We need a motorised zoom camera head for die bonders. Small bonder builders and labs buy these from our catalogue, and they want to change the field of view from the keyboard instead of swapping lenses. It looks straight down at the die and should zoom from 0.85 times or lower to 1.7 times or higher, end to end within 2 seconds, and stay in focus on the way. There must be at least 100 mm free between lens and die. A recalled setting should repeat to half a percent of magnification, and mustn't drift when the emergency stop cuts the motor power. Dies are like mirrors, so the light has to come down the viewing axis, with the corners at least half as bright as the middle.

The bonder's frame has M4 threads on a 62 x 104 mm pattern, with the optical axis 11 mm below its centre, and is open between and around them. It also needs two 5.5 mm slots, open to the light guide's side, 38.5 above and 27.5 below the axis. The camera is a half-inch C-mount type, 29 mm round. The fibre guide has an 8 mm tip. The bonder has one 24 V driver for a six-lead stepper at 1 A a phase, limit inputs that stop when a signal is lost, and a 20-pin plug. Stay under 340 mm long and 2.2 kg. It lives in a dry clean room and zooms a few times an hour. Service people must be able to change the motor without touching the optics.

We'll sell about 200 a year. It's a premium product, so picture quality comes before cost, but don't waste money. We have the usual instrument maker's shop: CNC lathes, three-axis mills with a dividing head, sheet metal and printers, plus outside firms for castings, mouldings, gears, optics and coatings.

The designer's answer:

## What the bonder really asks for

The moving load is small: two lenses in light carriages, under 1 N together. The difficulty is accuracy. Two lenses must move by different laws so that the image stays on the sensor, from one motor channel. The illumination must share the lens, and the motor must come off without moving any glass.

| Choice | Taken | Alternative and why it loses |
|---|---|---|
| Illumination | half mirror behind the zoom lenses | A ring light outside the 64 mm front ring: from the axis point of a flat die its rays return at 32 mm radius or more, past a lens of 15 mm clear radius. A splitter ahead of the lens needs about 30 mm of length and cuts 115 mm of free distance to 85. |
| Lens motion | one barrel with two cam slots | Two lead screws need two motors and a second driver channel. |
| Carriage guides | ground rods and ball bushes | Sliding in the tube needs a close 50 mm bore over 77 mm, broken by slots. |
| Drive | gears with an idler | A direct 5:1 pair at the same centres needs an 86 mm wheel, which covers the limit sensors' feet. A belt needs a tensioner and pulls the barrel sideways. |

## Five lenses on one axis

The order is fixed front lens, moving variator, moving compensator, fixed rear lens, half mirror, relay lens and camera. All five lenses are cemented doublets. Multiplying their magnifications gives 1.248 × 0.335 × 2.50 × 1.018 × 0.709 = 0.75 at the wide end, and 1.248 × 0.696 × 2.99 × 1.018 × 0.709 = 1.9 at the tele end.

The variator moves 53 mm in 160° of barrel, on a plain helix of 120 mm lead. At the slot's mean radius of 29.25 mm that is a 33° climb, which a roller follows easily. The compensator's slot is calculated from the lens surfaces, and moves it 47 mm.

The fibre light enters from the side through a condenser and meets the half mirror at 45°. What passes straight through ends in a black cone opposite.

## Carriages that may not rattle

One carriage design serves both lenses, face to face. Each has a 20 mm arm with two ball bushes on its own 3 mm rod, and a fork on a shared third rod. The arms pass the other carriage's cell, so the cells can close to 1.9 mm and still keep the full bearing length.

A spring between the forks pushes the carriages apart. At 0.2 N/mm, squeezed from 25 mm to between 18.4 and 11.9 mm, it gives 1.3 to 2.6 N. That is several times a carriage's weight, so rollers and bushes stay on one side of their play. Its line lies 33 mm from the main rod: 2.6 × 33 = 86 N·mm, or about 9 N on bush centres 10 mm apart. The follower adds about 4 N. The bushes are rated at 69 N.

## Torque, and room for the motor

A wave washer presses the barrel onto a shoulder with 20 N, between two PTFE washers. At friction 0.15 they take 20 × 0.15 × (0.021 + 0.019) = 0.12 N·m. Cam friction adds about 0.03, and spring and weight another 0.03 on the way to tele, so the barrel needs 0.18 N·m.

The motor holds 0.147 N·m, and I count on half of that when running. Direct drive therefore fails. At 5:1 and 90 % efficiency the barrel gets 0.33 N·m running and 0.66 at most. A full step is 0.36° of barrel, or 0.12 mm of variator travel. At 300 steps/s the barrel turns 108°/s.

The motor sits behind the plate, beside the 58 mm relay housing and rear tube. Half of each makes 21 + 29 = 50 mm, so 51 mm centres leave 1 mm. Module 0.5 gears with 20, 48 and 100 teeth bridge that, with the idler off to one side and a ring gear only 51 mm across.

The pinion overhangs its front bearing. Its 31 N tooth load, 17 mm from the bearing's centre, bends the 5 mm shaft to 31 × 17 / 12.3 = 43 MPa. That is low for stainless steel 303, which yields at 190 MPa or more.

If a carriage jams, 0.66 N·m at 29.25 mm radius is 23 N round the barrel. On the variator's 33° slope, with some friction, that puts about 35 N across its follower. Near the tele end the compensator's slot climbs at only 21°, which makes about 50 N. Both followers' screws are therefore alloy steel, and the compensator's also needs the support of its 2 mm deep seat.

## Knowing where the zoom is

An index disc on the pinion shaft gives one pulse per motor turn. Two slotted sensors watch a flag on the barrel. The tele one trips 6° before the slots end, about 17 full steps, and the wide one 24° before, to keep the zoom out of its unevenly lit end. Their feet are slotted: the wide one is set while the camera views a scale, so that the zoom ends at 0.846 times. One conducts when dark and the other when lit, so that a lost signal stops the zoom. There is no encoder.

## Setting the camera once

A collar with a conical neck sits under three thumb screws, which shift it 1 mm each way and pull it against the tube's end. The camera's adapter slides and turns in the collar for focus and picture roll, then is clamped.

## Materials and processes at 200 a year

Most fits are round and concentric. A casting would still need all of them turned, so bar, tube and plate are cheaper than tooling.

| Pieces | Material | Process, and what it asks |
|---|---|---|
| Plate, rod plate, motor stand | aluminium 6061-T6 | milled; located holes made in one set-up |
| Tubes, rings, flange, housings, light block and its fittings, camera collar and adapter | aluminium 6061-T6 | turned; thread reliefs, bores stepped from the ends |
| Cam barrel | aluminium 6061-T6 | turned; slots milled in indexed steps on the dividing head |
| Guide tube, carriages | aluminium 6061-T6 | turned and milled; hard anodised where they slide |
| Ring gear; idler; pinion | aluminium; brass; stainless 303 | hobbed; nothing beside the teeth may block the hob |
| Follower rollers, thumb and lock screws; follower screws | brass C360; 42CrMo4 | turned |
| Thrust washers | PTFE | parted from tube |
| Pinion shaft, idler stud, hubs | stainless 303 | turned; the shaft is also ground |
| Carriage spring | spring steel | coiled |
| Flag, index disc; brackets | steel DC01; stainless 304 | laser cut; brackets also bent |

Motor, coupling, bearings, bushes, rods, optics, sensors, camera and light guide are bought. Aluminium keeps the weight down: the barrel alone would weigh nearly three times as much in steel.

## Wiring, assembly and changing the motor

Six motor leads, two shared supply lines and three signals use 11 of the plug's 20 pins. The camera has its own cable.

The zoom unit's flange and the drive go onto the plate first. The zoom unit is built on its own, with the followers screwed in through the barrel's slots, then fixed from behind the plate. The limit sensors, light block, relay tube and camera follow.

Four M3 x 60 screws run from the plate's front, through bearing housing and stand, into the motor. One lies behind the idler, so the idler has two 5 mm holes for the screwdriver. A window in the stand reaches the coupling's screws. The motor then comes off backwards, lifted over a thumb screw at the end, and all optics stay put.

## Check against the brief

| Target | Verdict |
|---|---|
| 0.85 to 1.7 times | met: 0.846 to 1.79 between the limit sensors, 0.75 to 1.9 at the slots' ends |
| End to end in 2 s | met: 130° between the sensors, 130 / 108 = 1.2 s, without ramps |
| Focus held | to be tested; it depends on the slots as cut |
| 100 mm free | met: 115 mm |
| Repeat to 0.5 % | to be tested. Gear play is 0.2 mm at 25 mm radius, or 0.46°; at 0.7 % per degree near the tele end that is 0.32 %. The host should approach every setting from the wide side |
| No drift without power | met by calculation, with little to spare: weight and spring turn the barrel with about 0.03 N·m, and the washers still hold 0.04 if their friction is only 0.05 |
| Corners half as bright | met by calculation, with little to spare: 53 % at the wide end, and more from there upward; to be tested |
| Under 340 mm | met: 304.5 mm |
| Under 2.2 kg | met without cables, on an estimate of 1.8 kg. With all cables it is about 2 kg, too close for an estimate to show: the pieces must be summed and the first head weighed |
| Frame, camera, light guide, driver | met: M4 clearance holes at 62 x 104 mm, their centre 11 mm above the axis; 5.5 mm slots 38.5 above and 27.5 below it, open to the light guide's side; C-mount for the 29 mm camera; 8 mm socket; six-lead 1 A motor and two limit signals on the 20-pin plug |
| Motor change | met: four stand screws and one coupling screw free it, and none of them holds optics |
| A few zooms an hour | bushes met, at 13 N of their 69 N; wear of slots, rollers and gears not shown: it needs an endurance run, to a life still to be agreed |
| Cost | not costed; to be worked out from quotes for 200 a year before release |

The uneven light at the wide end is the price of lighting through the zoom lenses. A flat die sends a corner's light back to one side in the aperture stop, and only what still passes the hole is seen. At 0.78 times a 13 mm stop would leave the corners 29 %. The wide limit sensor therefore ends the zoom only about 1° of barrel beyond 0.85 times. Gear play can take half of that, which leaves that end of the range half a degree to spare.

At 0.846 times the sensor's corner sees a point 4 / 0.846 = 4.73 mm off the axis. A ray that leaves it parallel to the axis crosses the stop at 0.563 of that height, or 2.66 mm, so the light's way in and its way back lie 5.3 mm apart there. Two 13 mm circles 5.3 mm apart share 49 % of their area, and two of 14 mm share 53 %. The stop is therefore 14 mm, at some cost in sharpness, which is to be tested too.

Gears and slots are open, so they need a dry clean room and nothing dirtier. What they shed onto the die is still open: the buyer must name the room's class, and particles must be counted under a running head.

design.py (build123d, millimetres) builds the pieces and their assembly, and ends with product, the parts list, where each made piece names the folder of its shop programs. Its other words: bodies: what moves as one, the first standing still; joins: how the copies of a body hold; joints: a tree, each at 0 in the pose drawn; after: joints that move first; holds_by: the pair that keeps a setting, or hand, or load; flexible: thin and springy; couples: gears, screws, belts and cables; followers: pushed along until they touch; springs: their two ends; cables: drawn only; order: each copy with the way it comes from, and how far; show: about six seconds of the product at work; stands: false if it is held, hung or bolted down; mounted: what a wall, door or bench holds; comes_out: pulls right out; pushed: stays until it is moved on; part_of: the larger machine; in_place: wound, tied or threaded where it sits; yearly: how many are made in a year; spec: the ratings, loads, sizes and flows of such a product; turn: leaves its place by turning; drives: what moves each axis; tools: tool points with their payload. Part 1 of 3:

FILE: design.py
"""Motorised zoom camera head of a die bonder, with coaxial fibre light.

Stations (X_...) run along the optical axis from the plate's front face toward the camera.
Round pieces are built along their own z; angles round the axis run from +y over the top.
A turned piece is listed as steps of (diameter, length) from its z = 0 face.
"""
import math
from itertools import accumulate

from build123d import *


# Fits and edges
EDGE, FINE_EDGE = 0.3, 0.2  # lead-in on every turned corner; on small pieces
PILOT = 0.06  # play of a spigot, off the shaft
RUN = 0.1  # play of the barrel, off the shaft and before coating; it runs in light grease
END_PLAY = 0.05
GLASS_PLAY = 0.06
SLIP = 0.02  # play in a reamed hole
BEARING_PRESS, SHAFT_PRESS = 0.01, 0.004  # seats N7 and k5
CLEAR = {2: 2.4, 3: 3.4, 4: 4.5}  # clearance holes
RELIEF, RELIEF_DEPTH = 1.5, 0.7  # thread reliefs
SHEET, BEND_R = 1.5, 1.5
DOWEL, DOWEL_HOLE, DOWEL_SEAT = (2, 6), 2.1, 4.5  # each is pressed into one piece and clocks the next; a blind seat's depth

# Mounting plate
AXIS_Z = 52  # optical axis over the plate's lower edge
CENTRES = 51  # optical axis to motor axis
PLATE_W, PLATE_H, PLATE_T, PLATE_CORNER, PLATE_EDGE = 80, 126, 9, 7, 0.4
PLATE_MID = PLATE_H / 2 - AXIS_Z
PLATE_BORE, DRIVE_BORE = 42, 18
HOST_PITCH, HOST_SINK_D, HOST_SINK = (62, 104), 8, 4.5  # four M4 cap screws into the host
NOTCH_W, NOTCH_END, NOTCH_HEIGHTS = 5.5, -28, (38.5, -27.5)

# Gear train, 5:1. Its backlash is half a degree of the barrel: the host comes to each setting from the wide side
MODULE, PRESSURE_ANGLE, BACKLASH, PINION_EDGE = 0.5, 20, 0.05, 0.1
GEAR_TEETH, IDLER_TEETH, PINION_TEETH = 100, 48, 20
GEAR_TO_IDLER = MODULE * (GEAR_TEETH + IDLER_TEETH) / 2
IDLER_TO_PINION = MODULE * (IDLER_TEETH + PINION_TEETH) / 2
IDLER_ANGLE = math.degrees(math.asin((GEAR_TO_IDLER**2 + CENTRES**2 - IDLER_TO_PINION**2) / (2 * GEAR_TO_IDLER * CENTRES)))
X_TEETH = -18.5

# Cam: the variator's slot is a plain helix from X_CAM; the compensator's follows from the lenses
CAM_SWEEP, CAM_LEAD, CAM_SLOT, X_CAM = 160, 120, 4.2, -93
CAM_END_D = 4.3  # drilled ends
CAM_POSE = 38

# Mount flange
FLANGE_D, FLANGE_T, FLANGE_BOSS_D, FLANGE_BOSS, FLANGE_WEB, FLANGE_PCD = 63, 3.5, 47, 1.5, 5.5, 56
NECK_D, NECK_PCD, NECK_TAP = 36, 29, 7.5  # the guide tube's neck
FLANGE_DOWEL_ANGLE, NECK_DOWEL_ANGLE = 300, 270  # on the bolt circles
CAP_SINK_D, CAP_SINK = 6, 3.2  # counterbore for M3 cap screws
X_FLANGE = -FLANGE_T - FLANGE_BOSS
FLANGE_OUT = [(FLANGE_BOSS_D, FLANGE_BOSS), (FLANGE_D, FLANGE_T), (PLATE_BORE - PILOT, FLANGE_WEB)]
WAVE_D, WAVE_BORE, WAVE_T, WAVES = 44, 37, 0.4, 3  # presses the barrel onto the guide tube's shoulder with 20 N
WAVE_FITTED, WAVE_FREE, WAVE_DRAWN = 1.2, 2, 1.5
FLANGE_IN = [(WAVE_D + 0.5, WAVE_FITTED), (NECK_D, -X_FLANGE - WAVE_FITTED), (19, FLANGE_WEB)]

# Cam barrel, drive ring, flag and ring gear
BARREL_D, BARREL_BORE, BARREL_L, BARREL_WEB, BARREL_SEAT, X_BARREL = 61, 56, 80, 4, 40, -104
BARREL_PCD, BARREL_SCREWS, BARREL_DOWEL_ANGLE = 51, 6, 15  # the dowel times the flag to the cam, and lets it go on one way only
BARREL_OUT = [(BARREL_D, BARREL_L)]
BARREL_IN = [(BARREL_BORE, BARREL_L - BARREL_WEB), (BARREL_SEAT, BARREL_WEB)]
THRUST_T = 1
THRUST_OUT, THRUST_IN = [(WAVE_D, THRUST_T)], [(NECK_D + 0.2, THRUST_T)]
DRIVE_SPIGOT, DRIVE_T, DRIVE_SHOULDER, GEAR_BORE = 3, 2.5, 43, 41
X_DRIVE = X_BARREL + BARREL_L - DRIVE_SPIGOT
X_FLAG = X_BARREL + BARREL_L + DRIVE_T
X_DRIVE_END = X_FLANGE - THRUST_T
DRIVE_OUT = [(BARREL_SEAT - PILOT, DRIVE_SPIGOT), (BARREL_D, DRIVE_T), (DRIVE_SHOULDER, X_TEETH - X_FLAG), (GEAR_BORE - PILOT, X_DRIVE_END - X_TEETH)]
DRIVE_IN = [(NECK_D + 0.5, X_DRIVE_END - X_DRIVE)]
FLAG_R, FLAG_T, FLAG_FROM, FLAG_SPAN, FLAG_BORE = 35.3, 1.2, 20, 200, DRIVE_SHOULDER + 0.3
FLAG_HOLE, FLAG_HOLE_R, FLAG_HOLE_ANGLE = 2.5, 30.5, 160  # inside the circle that the travel sensors' beams sweep
FLAG_DOWEL_HOLE, FLAG_DOWEL = 2.2, 1  # and how far the dowel enters it
GEAR_FACE, GEAR_HUB_D, GEAR_HUB, GEAR_SCREW_ANGLES = 6.5, 47.5, 5.8, (70, 190)
GEAR_SCREW_Z = GEAR_FACE + GEAR_HUB / 2
GEAR_OUT = [(MODULE * (GEAR_TEETH + 2), GEAR_FACE), (GEAR_HUB_D, GEAR_HUB)]
GEAR_IN = [(GEAR_BORE, GEAR_FACE + GEAR_HUB)]

# Cemented doublets, 0.75 to 1.9 times together: diameter, rim thickness, the three radii from the front (plus: centred toward the camera),
# the front glass's thickness, and both glasses
CROWN, FLINT = 1.517, 1.673  # refractive indices of N-BK7 and N-SF5
WORKING_DISTANCE = 115  # from the front ring to the work
FRONT_LENS = (32, 6.5, (46, 23.5, -70), 1.5, (FLINT, CROWN))
VARIATOR_LENS = (18, 5.5, (-42, 16.5, 26), 1.2, (CROWN, FLINT))
COMPENSATOR_LENS = (18, 5.5, (48, -200, -1350), 3.4, (CROWN, FLINT))
REAR_LENS = (18, 4, (107, 44.5, -83), 1.8, (FLINT, CROWN))
RELAY_LENS = (18, 4, (220, -190, -700), 2.1, (CROWN, FLINT))
CONDENSER, CONDENSER_LAND = (12, 1.5, (10.3, 0)), 0.5  # one glass, flat toward the fibres
LENS_LAND = 1  # flat seat at the rim of each doublet
RING_L, RING_NOTCH, RING_NOTCH_DEPTH = 2.5, 1.5, 0.8  # threaded lens rings
FRONT_CELL, CELL = (34, 0.75), (20, 0.5)  # their threads: diameter, pitch
LENS_SEAT, LENS_CLEAR = REAR_LENS[0] + GLASS_PLAY, REAR_LENS[0] - 2 * LENS_LAND  # of the four small doublets
STOP_HOLE, STOP_T, STOP_RIM = 14, 0.6, 0.6  # the rim keeps it off the rear lens's curve
STOP_OUT, STOP_IN = [(REAR_LENS[0] - PILOT, STOP_T + STOP_RIM)], [(STOP_HOLE, STOP_T), (LENS_CLEAR, STOP_RIM)]

# Guide rods and the plate that holds their front ends: one rod carries each carriage, the third keeps both from turning
ROD_D, ROD_L, ROD_EDGE, ROD_R, MAIN_ROD_ANGLE, FORK_ROD_ANGLE = 3, 80, 0.5, 20, -20, 90
ROD_ANGLES = (MAIN_ROD_ANGLE, 180 - MAIN_ROD_ANGLE, FORK_ROD_ANGLE)
X_ROD_PLATE, ROD_PLATE_T, ROD_PLATE_D, ROD_PLATE_BORE = -109.5, 3, 44, 28
KEY_W, KEY_REACH, KEY_ROOT, KEY_PROUD = 5, 26, 3.2, 0.1  # its three keys centre it in the guide tube and stand proud, so that the front ring clamps them
KEY_PLAY = 0.1  # between milled flanks, off the key
KEYS = [(angle, KEY_W - KEY_PLAY) for angle in ROD_ANGLES]

# Guide tube
X_GUIDE, GUIDE_BORE, GUIDE_LAND, GUIDE_WEB, GUIDE_THREAD = X_ROD_PLATE + KEY_PROUD, 50, 7, 3.4, (54, 0.75)
X_SHOULDER = X_BARREL + BARREL_L - BARREL_WEB - THRUST_T
X_STOP = -10.4
GUIDE_NOSE, GUIDE_OVERRUN, GUIDE_SLOT = X_BARREL - X_GUIDE, 0.5, 5  # the followers pass the slots without touching
GUIDE_D, GUIDE_WAIST, GUIDE_RAMP = BARREL_BORE - RUN, 54, 2
GUIDE_OUT = [(GUIDE_THREAD[0], GUIDE_NOSE), (GUIDE_D, GUIDE_LAND), (GUIDE_WAIST, X_SHOULDER - X_BARREL - 2 * GUIDE_LAND - GUIDE_RAMP),
             ((GUIDE_WAIST, GUIDE_D), GUIDE_RAMP), (GUIDE_D, GUIDE_LAND), (NECK_D - PILOT, -X_SHOULDER)]
GUIDE_IN = [(GUIDE_BORE, X_SHOULDER - GUIDE_WEB - X_GUIDE), (LENS_CLEAR, X_STOP - X_SHOULDER + GUIDE_WEB), (LENS_SEAT, 3), (CELL[0], -X_STOP - 3)]
GUIDE_GROOVES = [(GUIDE_THREAD[0] - 2 * RELIEF_DEPTH, GUIDE_NOSE - RELIEF, RELIEF)]  # diameter, z, width
KEYWAY_W, KEYWAY_DEPTH = KEY_W, ROD_PLATE_T - KEY_PROUD
X_REAR_LENS = X_STOP + STOP_T + STOP_RIM

# Front ring
X_FRONT, FRONT_D, BEAD_D, BEAD, FRONT_L, FRONT_LIP = -122, 61.5, 64, 2, 17.7, 1.5
X_FRONT_LENS = X_ROD_PLATE - FRONT_LIP - FRONT_LENS[1]
FRONT_OUT = [(FRONT_D, FRONT_L - BEAD), (BEAD_D, BEAD)]
FRONT_IN = [(FRONT_CELL[0], X_ROD_PLATE - FRONT_LIP - 3 - X_FRONT), (FRONT_LENS[0] + GLASS_PLAY, 3), (FRONT_LENS[0] - 2 * LENS_LAND, FRONT_LIP),
            (GUIDE_THREAD[0], X_FRONT + FRONT_L - X_ROD_PLATE)]
FRONT_RELIEFS = [(GUIDE_THREAD[0] + 0.2, X_ROD_PLATE - X_FRONT, RELIEF)]

# Carriage: a lens cell with a long arm for two ball bushes and a short fork. One piece serves both lenses, each arm passing the other's cell
CARRIAGE_D, CARRIAGE_L, CARRIAGE_DISC, CARRIAGE_HUB_D, CARRIAGE_CUP, ARM_ROOT = 49, 20, 9, 25, 29, 4.5
MAIN_ARM, FORK_ARM, FORK_T = (-12, 15), (FORK_ROD_ANGLE, 9), 4  # angle, width
FORK_SLOT = (4.2, ROD_D + 0.1)  # length, and width before hard anodising
BALL_BUSH_D, BALL_BUSH_L, BALL_BUSH_BORE = 7, CARRIAGE_L / 2, ROD_D + 0.04  # drawn without its balls, which bear on the rod
BALL_BUSH_MOUTH = (7.2, 1.2)  # where the reamer runs out
FOLLOWER_Z, PIN_SEAT, PIN_DEPTH = 13, 2, 8  # the follower's screw: from the lens end; depths of its seat and its thread
CARRIAGE_SEAT = RING_L + VARIATOR_LENS[1]
CARRIAGE_OUT = [(CARRIAGE_D, CARRIAGE_L)]
CARRIAGE_IN = [(CELL[0], CARRIAGE_SEAT - 2), (LENS_SEAT, 2), (LENS_CLEAR, CARRIAGE_DISC - CARRIAGE_SEAT), (CARRIAGE_CUP, CARRIAGE_L - CARRIAGE_DISC)]
# Between the forks, it pushes the carriages apart with 1.3 to 2.7 N: rollers, bushes and forks each stay on one side of their play
SPRING_D, SPRING_WIRE, SPRING_COILS, SPRING_FREE = 4.8, 0.4, 15, 25

# Followers: rollers that turn freely on greased shoulder screws
FOLLOWER_D, FOLLOWER_BORE, FOLLOWER_LEAD_IN, FOLLOWER_EDGE = 4, 2.5, (3.3, 0.6), 0.1
FOLLOWER_HEAD_D, FOLLOWER_HEAD, FOLLOWER_SINK = 10, 1.9, 0.7
FOLLOWER_FOOT, FOLLOWER_TOP = CARRIAGE_D / 2 + END_PLAY, BARREL_D / 2 + 0.2  # radii
FOLLOWER_L = FOLLOWER_TOP - FOLLOWER_FOOT
FOLLOWER_OUT = [((FOLLOWER_LEAD_IN[0], FOLLOWER_D), FOLLOWER_LEAD_IN[1]), (FOLLOWER_D, FOLLOWER_L - FOLLOWER_LEAD_IN[1])]
FOLLOWER_IN = [(FOLLOWER_BORE, FOLLOWER_L)]
HEADED_OUT = [*FOLLOWER_OUT, (FOLLOWER_HEAD_D, FOLLOWER_HEAD)]
HEADED_IN = [(FOLLOWER_BORE, FOLLOWER_L + FOLLOWER_HEAD - FOLLOWER_SINK), (4.3, FOLLOWER_SINK)]
PIN_D, PIN_THREAD_L, PIN_RELIEF, PIN_HEAD, PIN_SLOT = FOLLOWER_BORE - 0.04, 4.2, 1, (4, 1.3), (0.5, 0.6)  # head: across, high; its slot: wide, deep
PIN_PLAY = 0.2  # of the roller, along its screw
PIN_TIP = CARRIAGE_D / 2 - PIN_SEAT - PIN_THREAD_L  # radius
PIN_GROOVES = [(1.5, PIN_THREAD_L - PIN_RELIEF, PIN_RELIEF)]
VARIATOR_PIN, COMPENSATOR_PIN = ([((1.4, 2), 0.3), (2, PIN_THREAD_L - 0.3), (PIN_D, PIN_SEAT + roller[0][1] + PIN_PLAY), PIN_HEAD]
                                 for roller in (HEADED_IN, FOLLOWER_IN))

# Motor (NEMA 17 face), stand and bearing housing
MOTOR_S, MOTOR_PITCH, MOTOR_PILOT, MOTOR_BOSS, MOTOR_TAP, SHAFT_D, MOTOR_SHAFT = 42, 31, 22, 2, 4.5, 5, 24
MOTOR_FRONT, MOTOR_STACK, MOTOR_REAR, MOTOR_CORNER, STACK_CORNER, MOTOR_LEADS_Z = 8.5, 12.5, 11, 5, 7, 28.5
SHAFT_FLAT = 2  # from the axis
HOUSING_T, STAND_L, STAND_CORNER, STAND_HOLE, STAND_BORE, STAND_WEB = 6, 40, 3, 3.6, 34, 4
X_HOUSING, X_STAND = 0.2, PLATE_T + HOUSING_T  # the housing's pilot ends just under the plate's face
X_MOTOR = X_STAND + STAND_L
WINDOW_L, WINDOW_W, WINDOW_Z = 21, 10.5, 13
BEARING_D, BEARING_W, BEARING_FLANGE_D, BEARING_FLANGE, BEARING_RING = 11, 5, 12.5, 1, 6.9  # F685ZZ
HOUSING_OUT = [(DRIVE_BORE - PILOT, PLATE_T - X_HOUSING), (57.5, HOUSING_T), (STAND_BORE - PILOT, MOTOR_BOSS)]
HOUSING_IN = [(BEARING_D - BEARING_PRESS, X_STAND - X_HOUSING), (14, MOTOR_BOSS)]
STAND_PILOT = MOTOR_PILOT + 0.05  # takes the NEMA 17 pilot, 22 +0/-0.05, after anodising
STAND_IN = [(STAND_BORE, STAND_L - STAND_WEB), (STAND_PILOT, STAND_WEB)]
COUPLING_D, COUPLING_L, COUPLING_SCREW, X_COUPLING = 16, 20, 3, 18.5

# Pinion shaft and what it carries
X_SHAFT, SHAFT_L, SHAFT_FLAT_L, LAND_D, SPACER_L = -27.5, 52.5, 25, 6.5, 1
X_SPACER = X_STAND + BEARING_FLANGE
SHAFT_CLIP, IDLER_CLIP = (4, 9, 0.7), (3.2, 7, 0.6)  # DIN 6799: groove, outside, thickness
SHAFT_OUT = [(SHAFT_D + SHAFT_PRESS, SHAFT_L)]
SHAFT_GROOVES = [(SHAFT_CLIP[0], X_SPACER + SPACER_L - X_SHAFT, SHAFT_CLIP[2] + END_PLAY)]
SPACER_OUT, SPACER_IN = [(LAND_D, SPACER_L)], [(SHAFT_D + 0.05, SPACER_L)]
PINION_FACE, PINION_SPIGOT, COLLAR_D, COLLAR_L = 10.5, 8, 16, 6
PINION_L = X_HOUSING - BEARING_FLANGE - X_TEETH  # pushed up to the front bearing, it sets the end play
PINION_SCREW_Z = PINION_FACE + COLLAR_L / 2
HUB_BORE = SHAFT_D + SLIP
PINION_OUT = [(MODULE * (PINION_TEETH + 2), PINION_FACE), (PINION_SPIGOT - PILOT, COLLAR_L), (LAND_D, PINION_L - PINION_FACE - COLLAR_L)]
PINION_IN = [(HUB_BORE, PINION_L)]
COLLAR_OUT, COLLAR_IN = [(COLLAR_D, COLLAR_L)], [(PINION_SPIGOT, COLLAR_L)]  # the pinion's hub is a piece of its own, so that the hob runs out
DISC_D, DISC_T, X_DISC = 28, 0.8, -38.2
DISC_PILOT, DISC_FLAT, DISC_PLAY = 5.5, 2.25, 0.1  # a flat in line with the index hole clocks the disc on its hub
DISC_HOLE, DISC_HOLE_R, DISC_TURN = 1.5, 11.7, 164  # on the sensor's beam: one pulse a motor turn; from the shaft's flat
INDEX_NOSE, INDEX_NECK_D, INDEX_COLLAR, INDEX_BORE_L = 0.6, 10, 5.5, 11
X_INDEX = X_DISC + DISC_T - INDEX_NOSE
INDEX_L = X_TEETH - X_INDEX
INDEX_SCREW_Z = INDEX_L - INDEX_COLLAR / 2
INDEX_FLAT = DISC_FLAT - DISC_PLAY / 2
INDEX_OUT = [(DISC_PILOT - DISC_PLAY, INDEX_NOSE), (INDEX_NECK_D, INDEX_L - INDEX_NOSE - INDEX_COLLAR), (COLLAR_D, INDEX_COLLAR)]
INDEX_IN = [(3, INDEX_L - INDEX_BORE_L), (HUB_BORE, INDEX_BORE_L)]

# Idler on its stud
IDLER_FACE, BUSH_D, BUSH_BORE, X_IDLER, IDLER_PLAY = 5, 7, 5, -17.75, 0.15
IDLER_WINDOW, IDLER_WINDOWS = 5, 14.8  # two holes and their pitch circle: a PH1 driver passes to the stand screw behind
STUD_TIP, STUD_COLLAR_D, STUD_HEXAGON, STUD_CHAMFER = 1.6, 7, 6, 0.5
STUD_HOLE, STUD_SEAT, STUD_PILOT, STUD_THREAD_L = 5, 3, 2.2, 6.3  # a pilot in a reamed seat places it, M4 holds it
X_STUD = X_IDLER - STUD_TIP
STUD_JOURNAL = STUD_TIP + IDLER_FACE + IDLER_PLAY
IDLER_OUT, IDLER_IN = [(MODULE * (IDLER_TEETH + 2), IDLER_FACE)], [(BUSH_D, IDLER_FACE)]
STUD_OUT = [(BUSH_BORE - 0.03, STUD_JOURNAL), ((STUD_HEXAGON, STUD_COLLAR_D), STUD_CHAMFER), (STUD_COLLAR_D, -X_STUD - STUD_JOURNAL - STUD_CHAMFER),
            (STUD_HOLE - SLIP, STUD_PILOT), (4, STUD_THREAD_L)]
STUD_GROOVES = [(IDLER_CLIP[0], STUD_TIP - IDLER_CLIP[2] - 2 * END_PLAY, IDLER_CLIP[2] + END_PLAY), (3.1, STUD_PILOT - X_STUD, RELIEF)]

# Sensors and their brackets: each is a web along z with a foot bent at z = 0
SENSOR_L, SENSOR_W, SENSOR_H, SENSOR_EAR, SENSOR_PITCH, SENSOR_FORK, SENSOR_GAP, SENSOR_PINS = 26, 7, 15.5, 4.5, 19, 13, 5, 2.54
SENSOR_FLOOR, SENSOR_HOLE = 3, 3.2
INDEX_TILT, INDEX_OFF, INDEX_RISE = 26, 17, 13  # the bracket's lean, and its outer face and middle from the motor axis
INDEX_BRACKET = (20, 51.5, 9)  # width, web, foot
INDEX_FOOT_HOLE, INDEX_SENSOR_OFF = (6, -5), -1.5  # from the web's outer face, across; the sensor, across
INDEX_PIN_HOLE = (6, 2)  # for its dowel
X_INDEX_SENSOR = X_DISC + DISC_T / 2
TRAVEL_BRACKET, TRAVEL_SENSOR_Z, TRAVEL_SLOT = (13, 36, 13), 21, (10, 3.4, 8.5)  # slot: length, width, distance from the web's outer face
TRAVEL_SENSOR_OFF, TRAVEL_SCREW_OFF = 3.5, 3  # across: the sensor on one of two rows of holes, the foot's screw on the other side
# Screwed to the plate, both sensors straddle the flag, whose edge meets the beam so many degrees before the cam's end: wide at 0.846 times, where the
# corners are still lit well enough
TRAVEL_R, WIDE_MARGIN, TELE_MARGIN = 48.2, 24, 6
TRAVEL_ANGLES = (FLAG_FROM + CAM_POSE - WIDE_MARGIN, FLAG_FROM + CAM_POSE - CAM_SWEEP + TELE_MARGIN)  # wide, tele
TIE_W, TIE_T, TIE_Z, TIE_ROOM, TIE_HEAD = 2.5, 0.9, 4.5, 1.5, (4.5, 3.5, 3)  # binds the leads to the back of the bracket, clear of the flag's way

# Light block, with half mirror, condenser, trap and socket
TUBE_D, X_LIGHT = 58, 17
BLOCK_PILOT, BLOCK_L, BLOCK_NECK_D, BLOCK_NECK, BLOCK_THREAD, BLOCK_THREAD_L, BLOCK_PCD = 3, 26, 43, 7, (40, 1), 7.5, 50
X_BLOCK = PLATE_T - BLOCK_PILOT
SEAT_D, SEAT_L, SEAT_BORE, MIRROR_D, MIRROR_T, MIRROR_ANGLE = 28, 28, 16, 25, 1, 45
MIRROR_POCKET = MIRROR_D + 0.1
X_SEAT = PLATE_T + BLOCK_L - SEAT_L  # on the bore's end, where a dowel clocks it and a set screw clamps it
SEAT_PORT, SEAT_DOWEL_AT, X_SEAT_SCREW, SEAT_SCREW_SINK = 12, (0, 11), 29.5, 8
SEAT_OUT, SEAT_IN = [(SEAT_D - PILOT, SEAT_L)], [(SEAT_BORE, SEAT_L)]
BLOCK_OUT = [(PLATE_BORE - PILOT, BLOCK_PILOT), (TUBE_D, BLOCK_L), (BLOCK_NECK_D, BLOCK_NECK), (BLOCK_THREAD[0], BLOCK_THREAD_L)]
BLOCK_IN = [(SEAT_D, BLOCK_PILOT + BLOCK_L), (SEAT_BORE, BLOCK_NECK + BLOCK_THREAD_L)]
BLOCK_GROOVES = [(BLOCK_THREAD[0] - 2 * RELIEF_DEPTH, BLOCK_PILOT + BLOCK_L + BLOCK_NECK, RELIEF)]
PORT_D, PORT_SEAT, PORT_THREAD, PORT_THREAD_R, CONDENSER_R = 11, CONDENSER[0] + 0.1, (13, 0.75), 19.5, 16.5  # side holes; radii where thread and lens seat end
SOCKET_D, SOCKET_THREAD_L, SOCKET_BODY, SOCKET_SCREW = 14, 6.5, 19, 5
SOCKET_BORE, SOCKET_MOUTH = 8, (10, 8)  # for the light guide's tip; wider, where its light spreads
SPOT_D, SPOT_DEPTH = SOCKET_D + 0.2, 1  # the socket's seat
SOCKET_R, SOCKET_L = TUBE_D / 2 - SPOT_DEPTH - SOCKET_THREAD_L, SOCKET_THREAD_L + SOCKET_BODY
SOCKET_OUT = [(PORT_THREAD[0], SOCKET_THREAD_L), (SOCKET_D, SOCKET_BODY)]
SOCKET_IN = [SOCKET_MOUTH, (SOCKET_BORE, SOCKET_L - SOCKET_MOUTH[1])]
SOCKET_GROOVES = [(PORT_THREAD[0] - 2 * RELIEF_DEPTH, SOCKET_THREAD_L - RELIEF, RELIEF)]
# The trap's cone fills the beam and turns it onto the black port: it is reflected five times before any returns
TRAP_CONE, TRAP_ANGLE, TRAP_THREAD_L = (0.4, PORT_D - 0.1), 30, 6.5
TRAP_CONE_L = (TRAP_CONE[1] - TRAP_CONE[0]) / 2 / math.tan(math.radians(TRAP_ANGLE))
TRAP_OUT = [(TRAP_CONE, TRAP_CONE_L), (CONDENSER[0], 5.5), (PORT_THREAD[0], TRAP_THREAD_L)]
TRAP_L = sum(length for _, length in TRAP_OUT)

# Relay housing and rear tube
X_RELAY = PLATE_T + BLOCK_L + BLOCK_NECK
RELAY_L, RELAY_SPIGOT, TUBE_THREAD, RELAY_MOUTH, RELAY_LIP, SEAM_EDGE = 19.5, 6.5, (54, 0.75), 9, 2.5, 0.6
X_RELAY_LENS = X_RELAY + RELAY_MOUTH + RELAY_LIP
RELAY_OUT = [(TUBE_D, RELAY_L), (TUBE_THREAD[0], RELAY_SPIGOT)]
RELAY_IN = [(BLOCK_THREAD[0], RELAY_MOUTH), (LENS_CLEAR, RELAY_LIP), (LENS_SEAT, 2), (CELL[0], 5),
            (48, RELAY_L + RELAY_SPIGOT - RELAY_MOUTH - RELAY_LIP - 7)]
RELAY_GROOVES = [(TUBE_D - 1, 2.5, 1), (TUBE_THREAD[0] - 2 * RELIEF_DEPTH, RELAY_L, RELIEF)]
RELAY_RELIEFS = [(BLOCK_THREAD[0] + 0.2, RELAY_MOUTH - RELIEF, RELIEF)]
X_TUBE, TUBE_L, TUBE_MOUTH, TUBE_END, CENTRING = X_RELAY + RELAY_L, 55.5, 8, 10, 1
DOVETAIL_D, DOVETAIL_ROOT, DOVETAIL_ANGLE, DOVETAIL_LAND, DOVETAIL_L = 44, 36, 40, 0.8, 9
TUBE_OUT = [(TUBE_D, TUBE_L)]
TUBE_IN = [(TUBE_THREAD[0], TUBE_MOUTH), (53, TUBE_L - TUBE_MOUTH - TUBE_END), (DOVETAIL_D + 2 * CENTRING, TUBE_END)]
TUBE_RELIEFS = [(TUBE_THREAD[0] + 0.2, TUBE_MOUTH - RELIEF, RELIEF)]

# Centring collar, adapter and camera
X_THUMB, THUMB_ANGLES = 112.5, (180, 60, 300)
X_CENTRING, CENTRING_D, CENTRING_L, CENTRING_SEAM, CAMERA_D = X_TUBE + TUBE_L - DOVETAIL_L, 51.5, 22.5, 7.5, 29
X_COLLAR_END = X_CENTRING + DOVETAIL_L + CENTRING_L
DOVETAIL_SLOPE = math.tan(math.radians(DOVETAIL_ANGLE))
DOVETAIL_CONE = (DOVETAIL_D - DOVETAIL_ROOT) / 2 / DOVETAIL_SLOPE
CENTRING_OUT = [(DOVETAIL_D, DOVETAIL_LAND), ((DOVETAIL_D, DOVETAIL_ROOT), DOVETAIL_CONE), (DOVETAIL_ROOT, DOVETAIL_L - DOVETAIL_LAND - DOVETAIL_CONE),
                (CENTRING_D, CENTRING_L)]
CENTRING_IN = [(31, DOVETAIL_L + 6), (CAMERA_D, CENTRING_L - 6)]
CENTRING_GROOVES = [(CENTRING_D - 0.6, DOVETAIL_L + CENTRING_SEAM, 0.6)]
THUMB_R = DOVETAIL_D / 2 - (X_THUMB - X_CENTRING - DOVETAIL_LAND) * DOVETAIL_SLOPE  # where the points bear
THUMB_POINT, THUMB_SHANK = 0.6, 13
THUMB_OUT = [((3 - 2 * THUMB_POINT / DOVETAIL_SLOPE, 3), THUMB_POINT), (3, THUMB_SHANK), (5, 1.5), (8, 4.2)]
THUMB_TIP = THUMB_R + 1.5 * DOVETAIL_SLOPE - THUMB_POINT
X_LOCK, X_GRUB, GRUB_ANGLE = 131, 133.5, 60
LOCK_OUT = [(4, 11.7), (7.5, 4.5), (10.5, 1.3)]
LOCK_GROOVES = [(3, LOCK_OUT[0][1] - RELIEF, RELIEF)]
C_MOUNT, C_MOUNT_L, C_FLANGE = (25.4, 0.794), 4, 17.526  # C-mount: 1 inch x 32, sensor 17.526 behind the flange
X_ADAPTER, X_CAMERA, LIP_D, LIP = 124, 155, 30.3, 1.5
ADAPTER_OUT = [(CAMERA_D - PILOT, X_CAMERA - LIP - X_ADAPTER), (LIP_D, LIP), (C_MOUNT[0], C_MOUNT_L)]
ADAPTER_IN = [(21, X_CAMERA + C_MOUNT_L - X_ADAPTER)]
ADAPTER_GROOVES = [(C_MOUNT[0] - 2 * RELIEF_DEPTH, X_CAMERA - X_ADAPTER, RELIEF)]
CAMERA_L, GLAND_Z, GLAND = 27.5, 17, [(14, 17.5), (12, 20)]  # gland: diameter, reach from the axis

# Light guide and plugs
FERRULE_TIP_D, FERRULE_TIP, FERRULE_D, FERRULE_L = SOCKET_BORE - 0.05, 11, 15, 19.5
CONDUIT_D, CONDUIT_ROOT, CONDUIT_PITCH = 11, 9.6, 3
LAMP_OUT = [(26, 32), (FERRULE_D, 44.5)]
LAMP_GROOVES, LAMP_GROOVE_R = (38, 57), 1.2
CONDUIT_START = (X_LIGHT, -SOCKET_R - SOCKET_L - FERRULE_L, AXIS_Z)
CONDUIT_PATH = [CONDUIT_START, (18, -78, 51), (22, -93, 49), (32, -109, 46), (45, -127, 42), (58, -148, 37), (69, -171, 31), (76, -196, 25),
                (76, -214, 20), (67, -229, 16), (51, -236, 12), (31, -238, 9), (9, -231, 7), (-13, -216, 6), (-32, -197, 6), (-48, -175, 10),
                (-58, -151, 17), (-61, -130, 24), (-58, -113, 30), (-48, -100, 35), (-32, -96, 38), (-14, -98, 40), (4, -106, 40), (23, -119, 39),
                (39, -138, 37), (51, -160, 34), (55, -182, 31), (52, -203, 28), (42, -217, 25), (25, -223, 22), (6, -219, 20), (-12, -208, 19),
                (-27, -190, 19), (-35, -169, 16), (-37, -149, 12), (-34, -130, 9), (-25, -115, 7), (-11, -101, 7), (9, -91, 9), (30, -86, 11),
                (50, -85, 13), (71, -85, 13)]
PLUG_L, PLUG_W, PLUG_H, PLUG_BASE, PLUG_EARS, PLUG_WALL, PLUG_WELL, PLUG_PINS, PLUG_ROWS = 32, 18.5, 22, 8, 43, 1.6, 8, 3.2, 4.3
PLUG_PLACE, PLUG_LEAN = (51, 131, 5), 16
HOOD_W, HOOD_FRONT, HOOD_WAIST, HOOD_L, HOOD_T, HOOD_SCREWS, HOOD_EDGE, SHELL = 43.5, 18, 27.5, 36, 12.7, 36, 1, (27, 5, 7)
HOOD_SEAM = 0.4  # between the hood's halves
HOOD_SCREW, HOOD_KNURL = [(3.5, 4.5), (5, 9.5), (7, 11)], 16  # each thumb screw, and the flutes round its head
HOOD_PLACE, HOOD_ROLL = (222.5, -150.5, -49), 47


# ---------------------------------------------------------------- geometry that several pieces share
def polar(radius, angle):
    return radius * math.cos(math.radians(angle)), radius * math.sin(math.radians(angle))


def bolt_circle(pcd, count, start=0):
    return [polar(pcd / 2, start + k * 360 / count) for k in range(count)]


def rectangle_holes(width, height, up=0):
    return [(i * width / 2, up + j * height / 2) for i, j in ((1, 1), (-1, 1), (-1, -1), (1, -1))]


def radial(angle, z, radius):
    """A frame at that radius whose z points outward and whose x runs along the axis."""
    return Plane((*polar(radius, angle), z), x_dir=(0, 0, 1), z_dir=(*polar(1, angle), 0)).location


def length_of(steps):
    return sum(length for _, length in steps)


def contour(steps, edge=EDGE, bore=False):
    """Corners (radius, z) of a run of steps, each outer corner broken. A pair of diameters is a cone."""
    ends = [d if isinstance(d, tuple) else (d, d) for d, _ in steps]
    way, z, points = (1 if bore else -1), 0, []
    for k, ((first, last), (_, length)) in enumerate(zip(ends, steps)):
        before = way * (ends[k - 1][1] - first) / 2 if k else edge
        after = way * (ends[k + 1][0] - last) / 2 if k + 1 < len(steps) else edge
        a, b = (0 if first != last else max(0, min(edge, drop)) for drop in (before, after))
        for point in ((first / 2 + way * a, z), (first / 2, z + a), (last / 2, z + length - b), (last / 2 + way * b, z + length)):
            if not points or math.dist(point, points[-1]) > 1e-6:
                points.append(point)
        z += length
    return points


def section(outside, inside=None, grooves=(), reliefs=(), edge=EDGE):
    """Half section of a turned piece, with its grooves outside and its reliefs inside."""
    hole = contour(inside, min(edge, EDGE), bore=True) if inside else [(0, 0), (0, length_of(outside))]
    with BuildSketch(Plane.XZ) as half:
        Polygon(*contour(outside, edge), *reversed(hole), align=None)
        for d, z, width in grooves:
            with Locations((d / 2, z)):
                Rectangle(d, width, align=Align.MIN, mode=Mode.SUBTRACT)
        for d, z, width in reliefs:
            with Locations((0, z)):
                Rectangle(d / 2, width, align=Align.MIN, mode=Mode.SUBTRACT)
    return half.sketch


def tooth_outline(teeth):
    """Involute spur teeth, the first on +x."""
    pitch_r = MODULE * teeth / 2
    base_r, root_r, tip_r = pitch_r * math.cos(math.radians(PRESSURE_ANGLE)), pitch_r - 1.25 * MODULE, pitch_r + MODULE

    def involute(r):
        pressure = math.acos(min(1, base_r / r))
        return math.tan(pressure) - pressure

    def flank(middle, side):
        half = (math.pi * MODULE / 2 - BACKLASH) / (2 * pitch_r) + involute(pitch_r)
        return [polar(r, middle + side * math.degrees(half - involute(r))) for r in (root_r, max(root_r, base_r), pitch_r, tip_r)]

    edges = []
    for k in range(teeth):
        rising, falling, following = flank(k * 360 / teeth, -1), flank(k * 360 / teeth, 1), flank((k + 1) * 360 / teeth, -1)
        edges += [Edge.make_three_point_arc(*rising[1:]), Edge.make_line(rising[-1], falling[-1]),
                  Edge.make_three_point_arc(*falling[1:]), Edge.make_line(falling[0], following[0])]
        if base_r > root_r:  # radial below the base circle
            edges += [Edge.make_line(*rising[:2]), Edge.make_line(*falling[:2])]
    return Face(Wire(edges))


def gear_blank(outside, inside, edge=EDGE):
    """Half section of a gear whose first step carries the teeth: it breaks their ends and leaves their tips."""
    (tip, face), *hub = outside
    return section([(tip + 0.1, face), *hub], inside, edge=edge)


def spider(hub_d, arms, reach, root):
    """A hub with arms of (angle, width), each blended into it."""
    with BuildSketch() as outline:
        Circle(hub_d / 2)
        for angle, width in arms:
            with Locations(Rot(0, 0, angle)):
                Rectangle(reach, width, align=(Align.MIN, Align.CENTER))
        roots = [polar(hub_d / 2, angle + side * math.degrees(math.asin(width / hub_d))) for angle, width in arms for side in (-1, 1)]
        fillet([outline.vertices().sort_by_distance(at)[0] for at in roots], root)
    return outline.sketch


def bracket_side(size):
    """Side view of an angle bracket: the web's outer face on x = 0 rising along z, the foot on z = 0 toward +x."""
    _, web, foot = size
    with BuildSketch(Plane.XZ) as side:
        Polygon((0, 0), (foot, 0), (foot, SHEET), (SHEET, SHEET), (SHEET, web), (0, web), align=None)
        fillet(side.vertices().sort_by_distance((SHEET, SHEET))[0], BEND_R)
        fillet(side.vertices().sort_by_distance((0, 0))[0], BEND_R + SHEET)
    return side.sketch


# ---------------------------------------------------------------- the cam law
def sag(radius, r):
    """How far toward the camera a lens face lies at r, from its middle."""
    return radius and math.copysign(abs(radius) - math.sqrt(radius**2 - r**2), radius)


def optics(lens, x=0):
    """Focal length and both principal planes of a doublet whose rim begins at station x."""
    d, rim, radii, first, glasses = lens
    front, rear = x - sag(radii[0], d / 2 - LENS_LAND), x + rim - sag(radii[2], d / 2 - LENS_LAND)
    rays = []
    for height, slope in ((1, 0), (0, 1)):
        for radius, before, after, gap in zip(radii, (1, *glasses), (*glasses, 1), (first, rear - front - first, 0)):
            slope -= height * (after - before) / radius
            height += slope * gap / after
        rays.append((height, slope))
    focal = -1 / rays[0][1]
    return focal, front + (1 - rays[1][1]) * focal, rear - (1 - rays[0][0]) * focal


def image_of(source, lens, x):
    focal, first, second = optics(lens, x)
    return second + 1 / (1 / focal + 1 / (source - first))


def source_of(image, lens, x):
    focal, first, second = optics(lens, x)
    return first + 1 / (1 / (image - second) - 1 / focal)


X_FRONT_IMAGE = image_of(X_FRONT - WORKING_DISTANCE, FRONT_LENS, X_FRONT_LENS)
X_REAR_SOURCE = source_of(source_of(X_CAMERA + C_FLANGE, RELAY_LENS, X_RELAY_LENS), REAR_LENS, X_REAR_LENS)  # what the fixed rear lenses see sharp
LENS_MIDDLE = RING_L + VARIATOR_LENS[1] / 2  # from a carriage's lens end


def variator_x(turn):
    """Station of the variator's follower, so many degrees from the wide end."""
    return X_CAM + CAM_LEAD * turn / 360


def compensator_x(turn):
    """Station of the compensator's follower that keeps the image on the camera's sensor."""
    between = image_of(X_FRONT_IMAGE, VARIATOR_LENS, variator_x(turn) - FOLLOWER_Z + RING_L)
    focal, first, second = optics(COMPENSATOR_LENS, FOLLOWER_Z - CARRIAGE_SEAT)
    throw = X_REAR_SOURCE - between - (second - first)
    return between + throw / 2 - math.copysign(math.sqrt(throw**2 / 4 - throw * focal), throw) - first


# Each follower's angle, its law, and the flank that the spring holds it on
CAM_SLOTS = [(0, variator_x, -1), (180, compensator_x, 1)]


def slot_frame(slot, turn, radius):
    """A frame on a cam slot's middle line, in the barrel: z points outward, x square across the slot toward the camera."""
    angle, law, flank = slot
    slope = math.atan2(law(turn + 0.01) - law(turn - 0.01), (BARREL_D + BARREL_BORE) / 4 * math.radians(0.02))
    return radial(angle + turn - CAM_POSE, law(turn) - X_BARREL, radius) * Rot(0, 0, math.degrees(slope)) * Pos(-flank * (CAM_SLOT - FOLLOWER_D) / 2, 0)


def slot_point(slot, turn, radius, aside=0):
    return (slot_frame(slot, turn, radius) * Pos(aside, 0)).position


def spring_length(turn):
    return compensator_x(turn) - variator_x(turn) + 2 * (FOLLOWER_Z - FORK_T)


def travel_of(law):
    stations = [law(turn) for turn in range(CAM_SWEEP + 1)]
    return min(stations), max(stations)


# ---------------------------------------------------------------- places of holes
IDLER_AT = polar(GEAR_TO_IDLER, IDLER_ANGLE)
FLANGE_HOLES = bolt_circle(FLANGE_PCD, 4)
NECK_HOLES = bolt_circle(NECK_PCD, 3, 90)
BLOCK_HOLES = bolt_circle(BLOCK_PCD, 4, 45)
BARREL_HOLES = bolt_circle(BARREL_PCD, BARREL_SCREWS)
MOTOR_HOLES = rectangle_holes(MOTOR_PITCH, MOTOR_PITCH)
STAND_HOLES = rectangle_holes(MOTOR_PITCH, MOTOR_PITCH, CENTRES)
HOST_HOLES = rectangle_holes(*HOST_PITCH, PLATE_MID)
INDEX_ON_PLATE = Pos(0, CENTRES) * Rot(0, 0, INDEX_TILT) * Pos(INDEX_OFF, INDEX_RISE) * Rot(0, 180, 0)
TRAVEL_ON_PLATE = [Rot(0, 0, angle) * Pos(TRAVEL_R, TRAVEL_SENSOR_OFF) * Rot(0, 180, 0) for angle in TRAVEL_ANGLES]
INDEX_FOOT, INDEX_PIN = (INDEX_ON_PLATE * Pos(*hole) for hole in (INDEX_FOOT_HOLE, INDEX_PIN_HOLE))
TRAVEL_FEET = [place * Pos(TRAVEL_SLOT[2], TRAVEL_SCREW_OFF) for place in TRAVEL_ON_PLATE]
BRACKET_HOLES = [(foot.position.X, foot.position.Y) for foot in (INDEX_FOOT, *TRAVEL_FEET)]
INDEX_DOWEL_AT = (INDEX_PIN.position.X, INDEX_PIN.position.Y)
FLANGE_DOWEL_AT = polar(FLANGE_PCD / 2, FLANGE_DOWEL_ANGLE)
NECK_DOWEL_AT = polar(NECK_PCD / 2, NECK_DOWEL_ANGLE)
BARREL_DOWEL_AT = polar(BARREL_PCD / 2, BARREL_DOWEL_ANGLE)
ROD_HOLES = [polar(ROD_R, angle) for angle in ROD_ANGLES]
MAIN_ROD_AT, FORK_ROD_AT = polar(ROD_R, MAIN_ROD_ANGLE), polar(ROD_R, FORK_ROD_ANGLE)
INDEX_SENSOR_ZS = [-X_INDEX_SENSOR + side * SENSOR_PITCH / 2 for side in (-1, 1)]
TRAVEL_SENSOR_HOLES = [Pos(0, row * TRAVEL_SENSOR_OFF) * radial(0, TRAVEL_SENSOR_Z + side * SENSOR_PITCH / 2, SHEET) for row in (-1, 1) for side in (-1, 1)]


# ---------------------------------------------------------------- made pieces: plate and zoom unit
def make_mounting_plate():
    with BuildPart() as plate:
        with BuildSketch() as outline:
            with Locations((0, PLATE_MID)):
                Rectangle(PLATE_W, PLATE_H)
            chamfer(outline.vertices(), PLATE_CORNER)
        extrude(amount=PLATE_T)
        chamfer(plate.edges().filter_by(Plane.XY), PLATE_EDGE)
        with BuildSketch():
            for height in NOTCH_HEIGHTS:
                with Locations(((NOTCH_END - PLATE_W) / 2, height)):
                    SlotCenterToCenter(PLATE_W + NOTCH_END, NOTCH_W)
        extrude(amount=PLATE_T, mode=Mode.SUBTRACT)
        for at, d in (((0, 0), PLATE_BORE), ((0, CENTRES), DRIVE_BORE)):
            with Locations(Pos(*at) * Rot(180, 0, 0), Pos(*at, PLATE_T)):
                CounterSinkHole(d / 2, d / 2 + EDGE, counter_sink_angle=90)
        with Locations(Pos(*IDLER_AT) * Rot(180, 0, 0)):
            CounterBoreHole(4 / 2, STUD_HOLE / 2, STUD_SEAT)  # M4
            CounterSinkHole(STUD_HOLE / 2, STUD_HOLE / 2 + FINE_EDGE, STUD_SEAT, 90)
        with Locations(*STAND_HOLES):
            Hole(CLEAR[3] / 2)
        with Locations(*FLANGE_HOLES, *BLOCK_HOLES, *BRACKET_HOLES):
            Hole(3 / 2)  # M3
        with Locations(INDEX_DOWEL_AT, FLANGE_DOWEL_AT):
            Hole(DOWEL[0] / 2)
        with Locations(*[Pos(*at) * Rot(180, 0, 0) for at in HOST_HOLES]):
            CounterBoreHole(CLEAR[4] / 2, HOST_SINK_D / 2, HOST_SINK)
    return plate.part


def make_mount_flange():
    with BuildPart() as flange:
        revolve(section(FLANGE_OUT, FLANGE_IN))
        with Locations(*FLANGE_HOLES):
            Hole(CLEAR[3] / 2)
        with Locations(*[(*at, length_of(FLANGE_OUT)) for at in NECK_HOLES]):
            CounterBoreHole(CLEAR[3] / 2, CAP_SINK_D / 2, CAP_SINK)
        with Locations(FLANGE_DOWEL_AT, NECK_DOWEL_AT):
            Hole(DOWEL_HOLE / 2)
    return flange.part


def make_guide_tube():
    with BuildPart() as tube:
        revolve(section(GUIDE_OUT, GUIDE_IN, GUIDE_GROOVES))
        for angle, law, _ in CAM_SLOTS:
            first, last = travel_of(law)
            with BuildSketch(radial(angle, (first + last) / 2 - X_GUIDE, BARREL_BORE / 2)):
                SlotCenterToCenter(last - first + 2 * GUIDE_OVERRUN, GUIDE_SLOT)
            extrude(amount=-CAM_SLOT, mode=Mode.SUBTRACT)
        with Locations(*[(*at, -X_GUIDE) for at in NECK_HOLES]):
            Hole(3 / 2, NECK_TAP)  # M3
        with Locations((*NECK_DOWEL_AT, -X_GUIDE)):
            Hole(DOWEL[0] / 2, DOWEL_SEAT)
        with Locations(*ROD_HOLES):
            Hole((ROD_D + SLIP) / 2)
        with Locations(*[Rot(0, 0, angle) for angle in ROD_ANGLES]):
            Box(BARREL_D / 2, KEYWAY_W, KEYWAY_DEPTH, align=(Align.MIN, Align.CENTER, Align.MIN), mode=Mode.SUBTRACT)
    return tube.part


def make_rod_plate():
    with BuildPart() as plate:
        extrude(spider(ROD_PLATE_D, KEYS, KEY_REACH, KEY_ROOT), amount=ROD_PLATE_T)
        chamfer(plate.edges().group_by(Axis.Z)[-1], EDGE)
        Hole(ROD_PLATE_BORE / 2)
        with Locations(*[(*at, ROD_PLATE_T) for at in ROD_HOLES]):
            CounterSinkHole((ROD_D + SLIP) / 2, (ROD_D + SLIP) / 2 + EDGE, counter_sink_angle=90)
    return plate.part

def make_cam_barrel():
    inner, outer = BARREL_BORE / 2 - 0.5, BARREL_D / 2 + 0.5
    corners = ((inner, -1), (outer, -1), (outer, 1), (inner, 1))
    with BuildPart() as barrel:
        revolve(section(BARREL_OUT, BARREL_IN))
        for slot in CAM_SLOTS:
            rings = [Wire.make_polygon([slot_point(slot, turn, r, side * CAM_SLOT / 2) for r, side in corners]) for turn in range(0, CAM_SWEEP + 1, 5)]
            add(Solid.make_loft(rings), mode=Mode.SUBTRACT)
            with Locations(*[slot_frame(slot, turn, outer) for turn in (0, CAM_SWEEP)]):
                Hole(CAM_END_D / 2, CAM_SLOT)
        with Locations(*[(*at, BARREL_L) for at in BARREL_HOLES]):
            Hole(2 / 2, BARREL_WEB)  # M2
        with Locations((*BARREL_DOWEL_AT, BARREL_L)):
            Hole(DOWEL[0] / 2, BARREL_WEB)
    return barrel.part


def make_thrust_washer():
    with BuildPart() as washer:
        revolve(section(THRUST_OUT, THRUST_IN, edge=0))
    return washer.part


def make_drive_ring():
    with BuildPart() as ring:
        revolve(section(DRIVE_OUT, DRIVE_IN))
        with Locations(*BARREL_HOLES):
            Hole(CLEAR[2] / 2)
        with Locations(BARREL_DOWEL_AT):
            Hole(DOWEL_HOLE / 2)
    return ring.part


def make_limit_flag():
    with BuildPart() as flag:
        with BuildSketch():
            with BuildLine():
                rim = CenterArc((0, 0), FLAG_R, FLAG_FROM, FLAG_SPAN)
                Polyline(rim @ 1, (0, 0), rim @ 0)
            make_face()
            Circle(BARREL_D / 2)
            Circle(FLAG_BORE / 2, mode=Mode.SUBTRACT)
        extrude(amount=FLAG_T)
        with Locations(*BARREL_HOLES):
            Hole(CLEAR[2] / 2)
        with Locations(polar(FLAG_HOLE_R, FLAG_HOLE_ANGLE)):
            Hole(FLAG_HOLE / 2)
        with Locations(BARREL_DOWEL_AT):
            Hole(FLAG_DOWEL_HOLE / 2)
    return flag.part


def make_ring_gear():
    with BuildPart() as gear:
        extrude(tooth_outline(GEAR_TEETH), amount=length_of(GEAR_OUT))
        revolve(gear_blank(GEAR_OUT, GEAR_IN), mode=Mode.INTERSECT)
        with Locations(*[radial(angle, GEAR_SCREW_Z, GEAR_HUB_D / 2) for angle in GEAR_SCREW_ANGLES]):
            Hole(3 / 2, 5)  # M3
    return gear.part


def make_carriage():
    with BuildPart() as carriage:
        for arms, height in (([MAIN_ARM], CARRIAGE_L), ([MAIN_ARM, FORK_ARM], FORK_T)):
            extrude(spider(CARRIAGE_HUB_D, arms, CARRIAGE_D / 2 + 2, ARM_ROOT), amount=height)
        revolve(section(CARRIAGE_OUT, CARRIAGE_IN), mode=Mode.INTERSECT)
        with Locations(Pos(*MAIN_ROD_AT) * Rot(180, 0, 0)):
            CounterSinkHole((BALL_BUSH_D + SLIP) / 2, (BALL_BUSH_D + SLIP) / 2 + EDGE, counter_sink_angle=90)
        with Locations((*MAIN_ROD_AT, CARRIAGE_L)):
            Hole(BALL_BUSH_MOUTH[0] / 2, BALL_BUSH_MOUTH[1])
        with BuildSketch(), Locations(FORK_ROD_AT):
            SlotOverall(*FORK_SLOT, rotation=FORK_ROD_ANGLE)
        extrude(amount=FORK_T, mode=Mode.SUBTRACT)
        with Locations(radial(0, FOLLOWER_Z, CARRIAGE_D / 2)):
            CounterBoreHole(2 / 2, FOLLOWER_BORE / 2, PIN_SEAT, PIN_DEPTH)  # M2
            CounterSinkHole(FOLLOWER_BORE / 2, FOLLOWER_BORE / 2 + EDGE, PIN_SEAT, 90)
    return carriage.part


def make_carriage_spring():
    with BuildPart() as spring:
        with BuildSketch():
            Circle(SPRING_D / 2)
            Circle(SPRING_D / 2 - SPRING_WIRE, mode=Mode.SUBTRACT)
        extrude(amount=spring_length(CAM_POSE))
    return spring.part


def make_follower():
    with BuildPart() as roller:
        revolve(section(FOLLOWER_OUT, FOLLOWER_IN, edge=FOLLOWER_EDGE))
    return roller.part


def make_headed_follower():
    with BuildPart() as roller:
        revolve(section(HEADED_OUT, HEADED_IN, edge=FOLLOWER_EDGE))
    return roller.part


def make_follower_screw(steps):
    """Its shoulder seats in the carriage, and leaves the roller free under the head."""
    with BuildPart() as screw:
        revolve(section(steps, grooves=PIN_GROOVES, edge=FOLLOWER_EDGE))
        with Locations((0, 0, length_of(steps))):
            Box(PIN_HEAD[0] + 2, PIN_SLOT[0], 2 * PIN_SLOT[1], mode=Mode.SUBTRACT)
    return screw.part


def make_variator_screw():
    return make_follower_screw(VARIATOR_PIN)


def make_compensator_screw():
    return make_follower_screw(COMPENSATOR_PIN)


def make_front_ring():
    with BuildPart() as ring:
        revolve(section(FRONT_OUT, FRONT_IN, reliefs=FRONT_RELIEFS))
    return ring.part


def lens_ring_steps(thread):
    return [(thread[0], RING_L)], [(thread[0] - 2 - 2 * LENS_LAND, RING_L)]


def make_lens_ring(thread=CELL):
    """Clamps a lens with its z = 0 face; a pin spanner goes into the two notches."""
    with BuildPart() as ring:
        revolve(section(*lens_ring_steps(thread), edge=FINE_EDGE))
        with Locations((0, 0, RING_L)):
            Box(thread[0] + 2, RING_NOTCH, 2 * RING_NOTCH_DEPTH, mode=Mode.SUBTRACT)
    return ring.part


def make_front_lens_ring():
    return make_lens_ring(FRONT_CELL)


def make_aperture_stop():
    with BuildPart() as stop:
        revolve(section(STOP_OUT, STOP_IN, edge=0))
    return stop.part


# ---------------------------------------------------------------- made pieces: drive and sensors
def make_bearing_housing():
    with BuildPart() as housing:
        with BuildSketch():
            RectangleRounded(MOTOR_S, MOTOR_S, STAND_CORNER)
        extrude(amount=length_of(HOUSING_OUT))
        revolve(section(HOUSING_OUT, HOUSING_IN), mode=Mode.INTERSECT)
        with Locations(*MOTOR_HOLES):
            Hole(CLEAR[3] / 2)
    return housing.part


def make_motor_stand():
    with BuildPart() as stand:
        with BuildSketch():
            RectangleRounded(MOTOR_S, MOTOR_S, STAND_CORNER)
        extrude(amount=STAND_L)
        revolve(section([(2 * MOTOR_S, STAND_L)], STAND_IN), mode=Mode.INTERSECT)
        with Locations(*MOTOR_HOLES):
            Hole(STAND_HOLE / 2)
        with BuildSketch(radial(90, WINDOW_Z, MOTOR_S / 2)):  # reaches the coupling's screws
            SlotOverall(WINDOW_L, WINDOW_W)
        extrude(amount=-MOTOR_S / 2, mode=Mode.SUBTRACT)
    return stand.part


def make_pinion_shaft():
    with BuildPart() as shaft:
        revolve(section(SHAFT_OUT, grooves=SHAFT_GROOVES))
        with Locations((SHAFT_FLAT, 0, 0)):
            Box(SHAFT_D, SHAFT_D, SHAFT_FLAT_L, align=(Align.MIN, Align.CENTER, Align.MIN), mode=Mode.SUBTRACT)
    return shaft.part


def make_shaft_spacer():
    with BuildPart() as spacer:
        revolve(section(SPACER_OUT, SPACER_IN, edge=0))
    return spacer.part


def make_pinion():
    with BuildPart() as pinion:
        extrude(tooth_outline(PINION_TEETH), amount=PINION_L)
        revolve(gear_blank(PINION_OUT, PINION_IN, PINION_EDGE), mode=Mode.INTERSECT)
        with Locations(radial(0, PINION_SCREW_Z, PINION_SPIGOT / 2)):
            Hole(CLEAR[3] / 2, PINION_SPIGOT / 2)  # the collar's set screw passes here to the shaft's flat
    return pinion.part


def make_pinion_collar():
    with BuildPart() as collar:
        revolve(section(COLLAR_OUT, COLLAR_IN))
        with Locations(radial(0, COLLAR_L / 2, COLLAR_D / 2)):
            Hole(3 / 2, COLLAR_D / 2)  # M3
    return collar.part


def make_idler():
    with BuildPart() as idler:
        extrude(tooth_outline(IDLER_TEETH), amount=IDLER_FACE)
        revolve(gear_blank(IDLER_OUT, IDLER_IN), mode=Mode.INTERSECT)
        with Locations(*bolt_circle(IDLER_WINDOWS, 2)):
            Hole(IDLER_WINDOW / 2)
    return idler.part


def make_idler_stud():
    with BuildPart() as stud:
        with BuildSketch():
            RegularPolygon(STUD_HEXAGON / 2, 6, major_radius=False)
        extrude(amount=length_of(STUD_OUT))
        revolve(section(STUD_OUT, grooves=STUD_GROOVES, edge=FINE_EDGE), mode=Mode.INTERSECT)
    return stud.part


def make_index_hub():
    with BuildPart() as hub:
        revolve(section(INDEX_OUT, INDEX_IN, edge=FINE_EDGE))
        with Locations(radial(0, INDEX_SCREW_Z, COLLAR_D / 2)):
            Hole(3 / 2, COLLAR_D / 2)  # M3
        with Locations(Rot(0, 0, DISC_TURN) * Pos(INDEX_FLAT, 0)):
            Box(DISC_PILOT, DISC_PILOT, INDEX_NOSE, align=(Align.MIN, Align.CENTER, Align.MIN), mode=Mode.SUBTRACT)
    return hub.part


def make_index_disc():
    with BuildPart() as disc:
        with BuildSketch():
            Circle(DISC_D / 2)
            Circle(DISC_PILOT / 2, mode=Mode.SUBTRACT)
            with Locations((DISC_FLAT, 0)):
                Rectangle(DISC_PILOT, DISC_PILOT, align=(Align.MIN, Align.CENTER))
            with Locations((DISC_HOLE_R, 0)):
                Circle(DISC_HOLE / 2, mode=Mode.SUBTRACT)
        extrude(amount=DISC_T)
    return disc.part


def make_index_bracket():
    with BuildPart() as bracket:
        extrude(bracket_side(INDEX_BRACKET), amount=INDEX_BRACKET[0] / 2, both=True)
        with Locations(*[Pos(0, INDEX_SENSOR_OFF) * radial(0, z, SHEET) for z in INDEX_SENSOR_ZS]):
            Hole(3 / 2, SHEET)  # M3: three pitches are enough for a 3 g sensor
        for at, d in ((INDEX_FOOT_HOLE, CLEAR[3]), (INDEX_PIN_HOLE, DOWEL_HOLE)):
            with Locations((*at, SHEET)):
                Hole(d / 2, SHEET)
    return bracket.part


def make_travel_bracket():
    with BuildPart() as bracket:
        extrude(bracket_side(TRAVEL_BRACKET), amount=TRAVEL_BRACKET[0] / 2, both=True)
        with Locations(*TRAVEL_SENSOR_HOLES):
            Hole(3 / 2, SHEET)  # M3: three pitches are enough for a 3 g sensor
        with BuildSketch():
            with Locations((TRAVEL_SLOT[2], 0)):
                SlotOverall(*TRAVEL_SLOT[:2], rotation=90)
        extrude(amount=SHEET, mode=Mode.SUBTRACT)
    return bracket.part
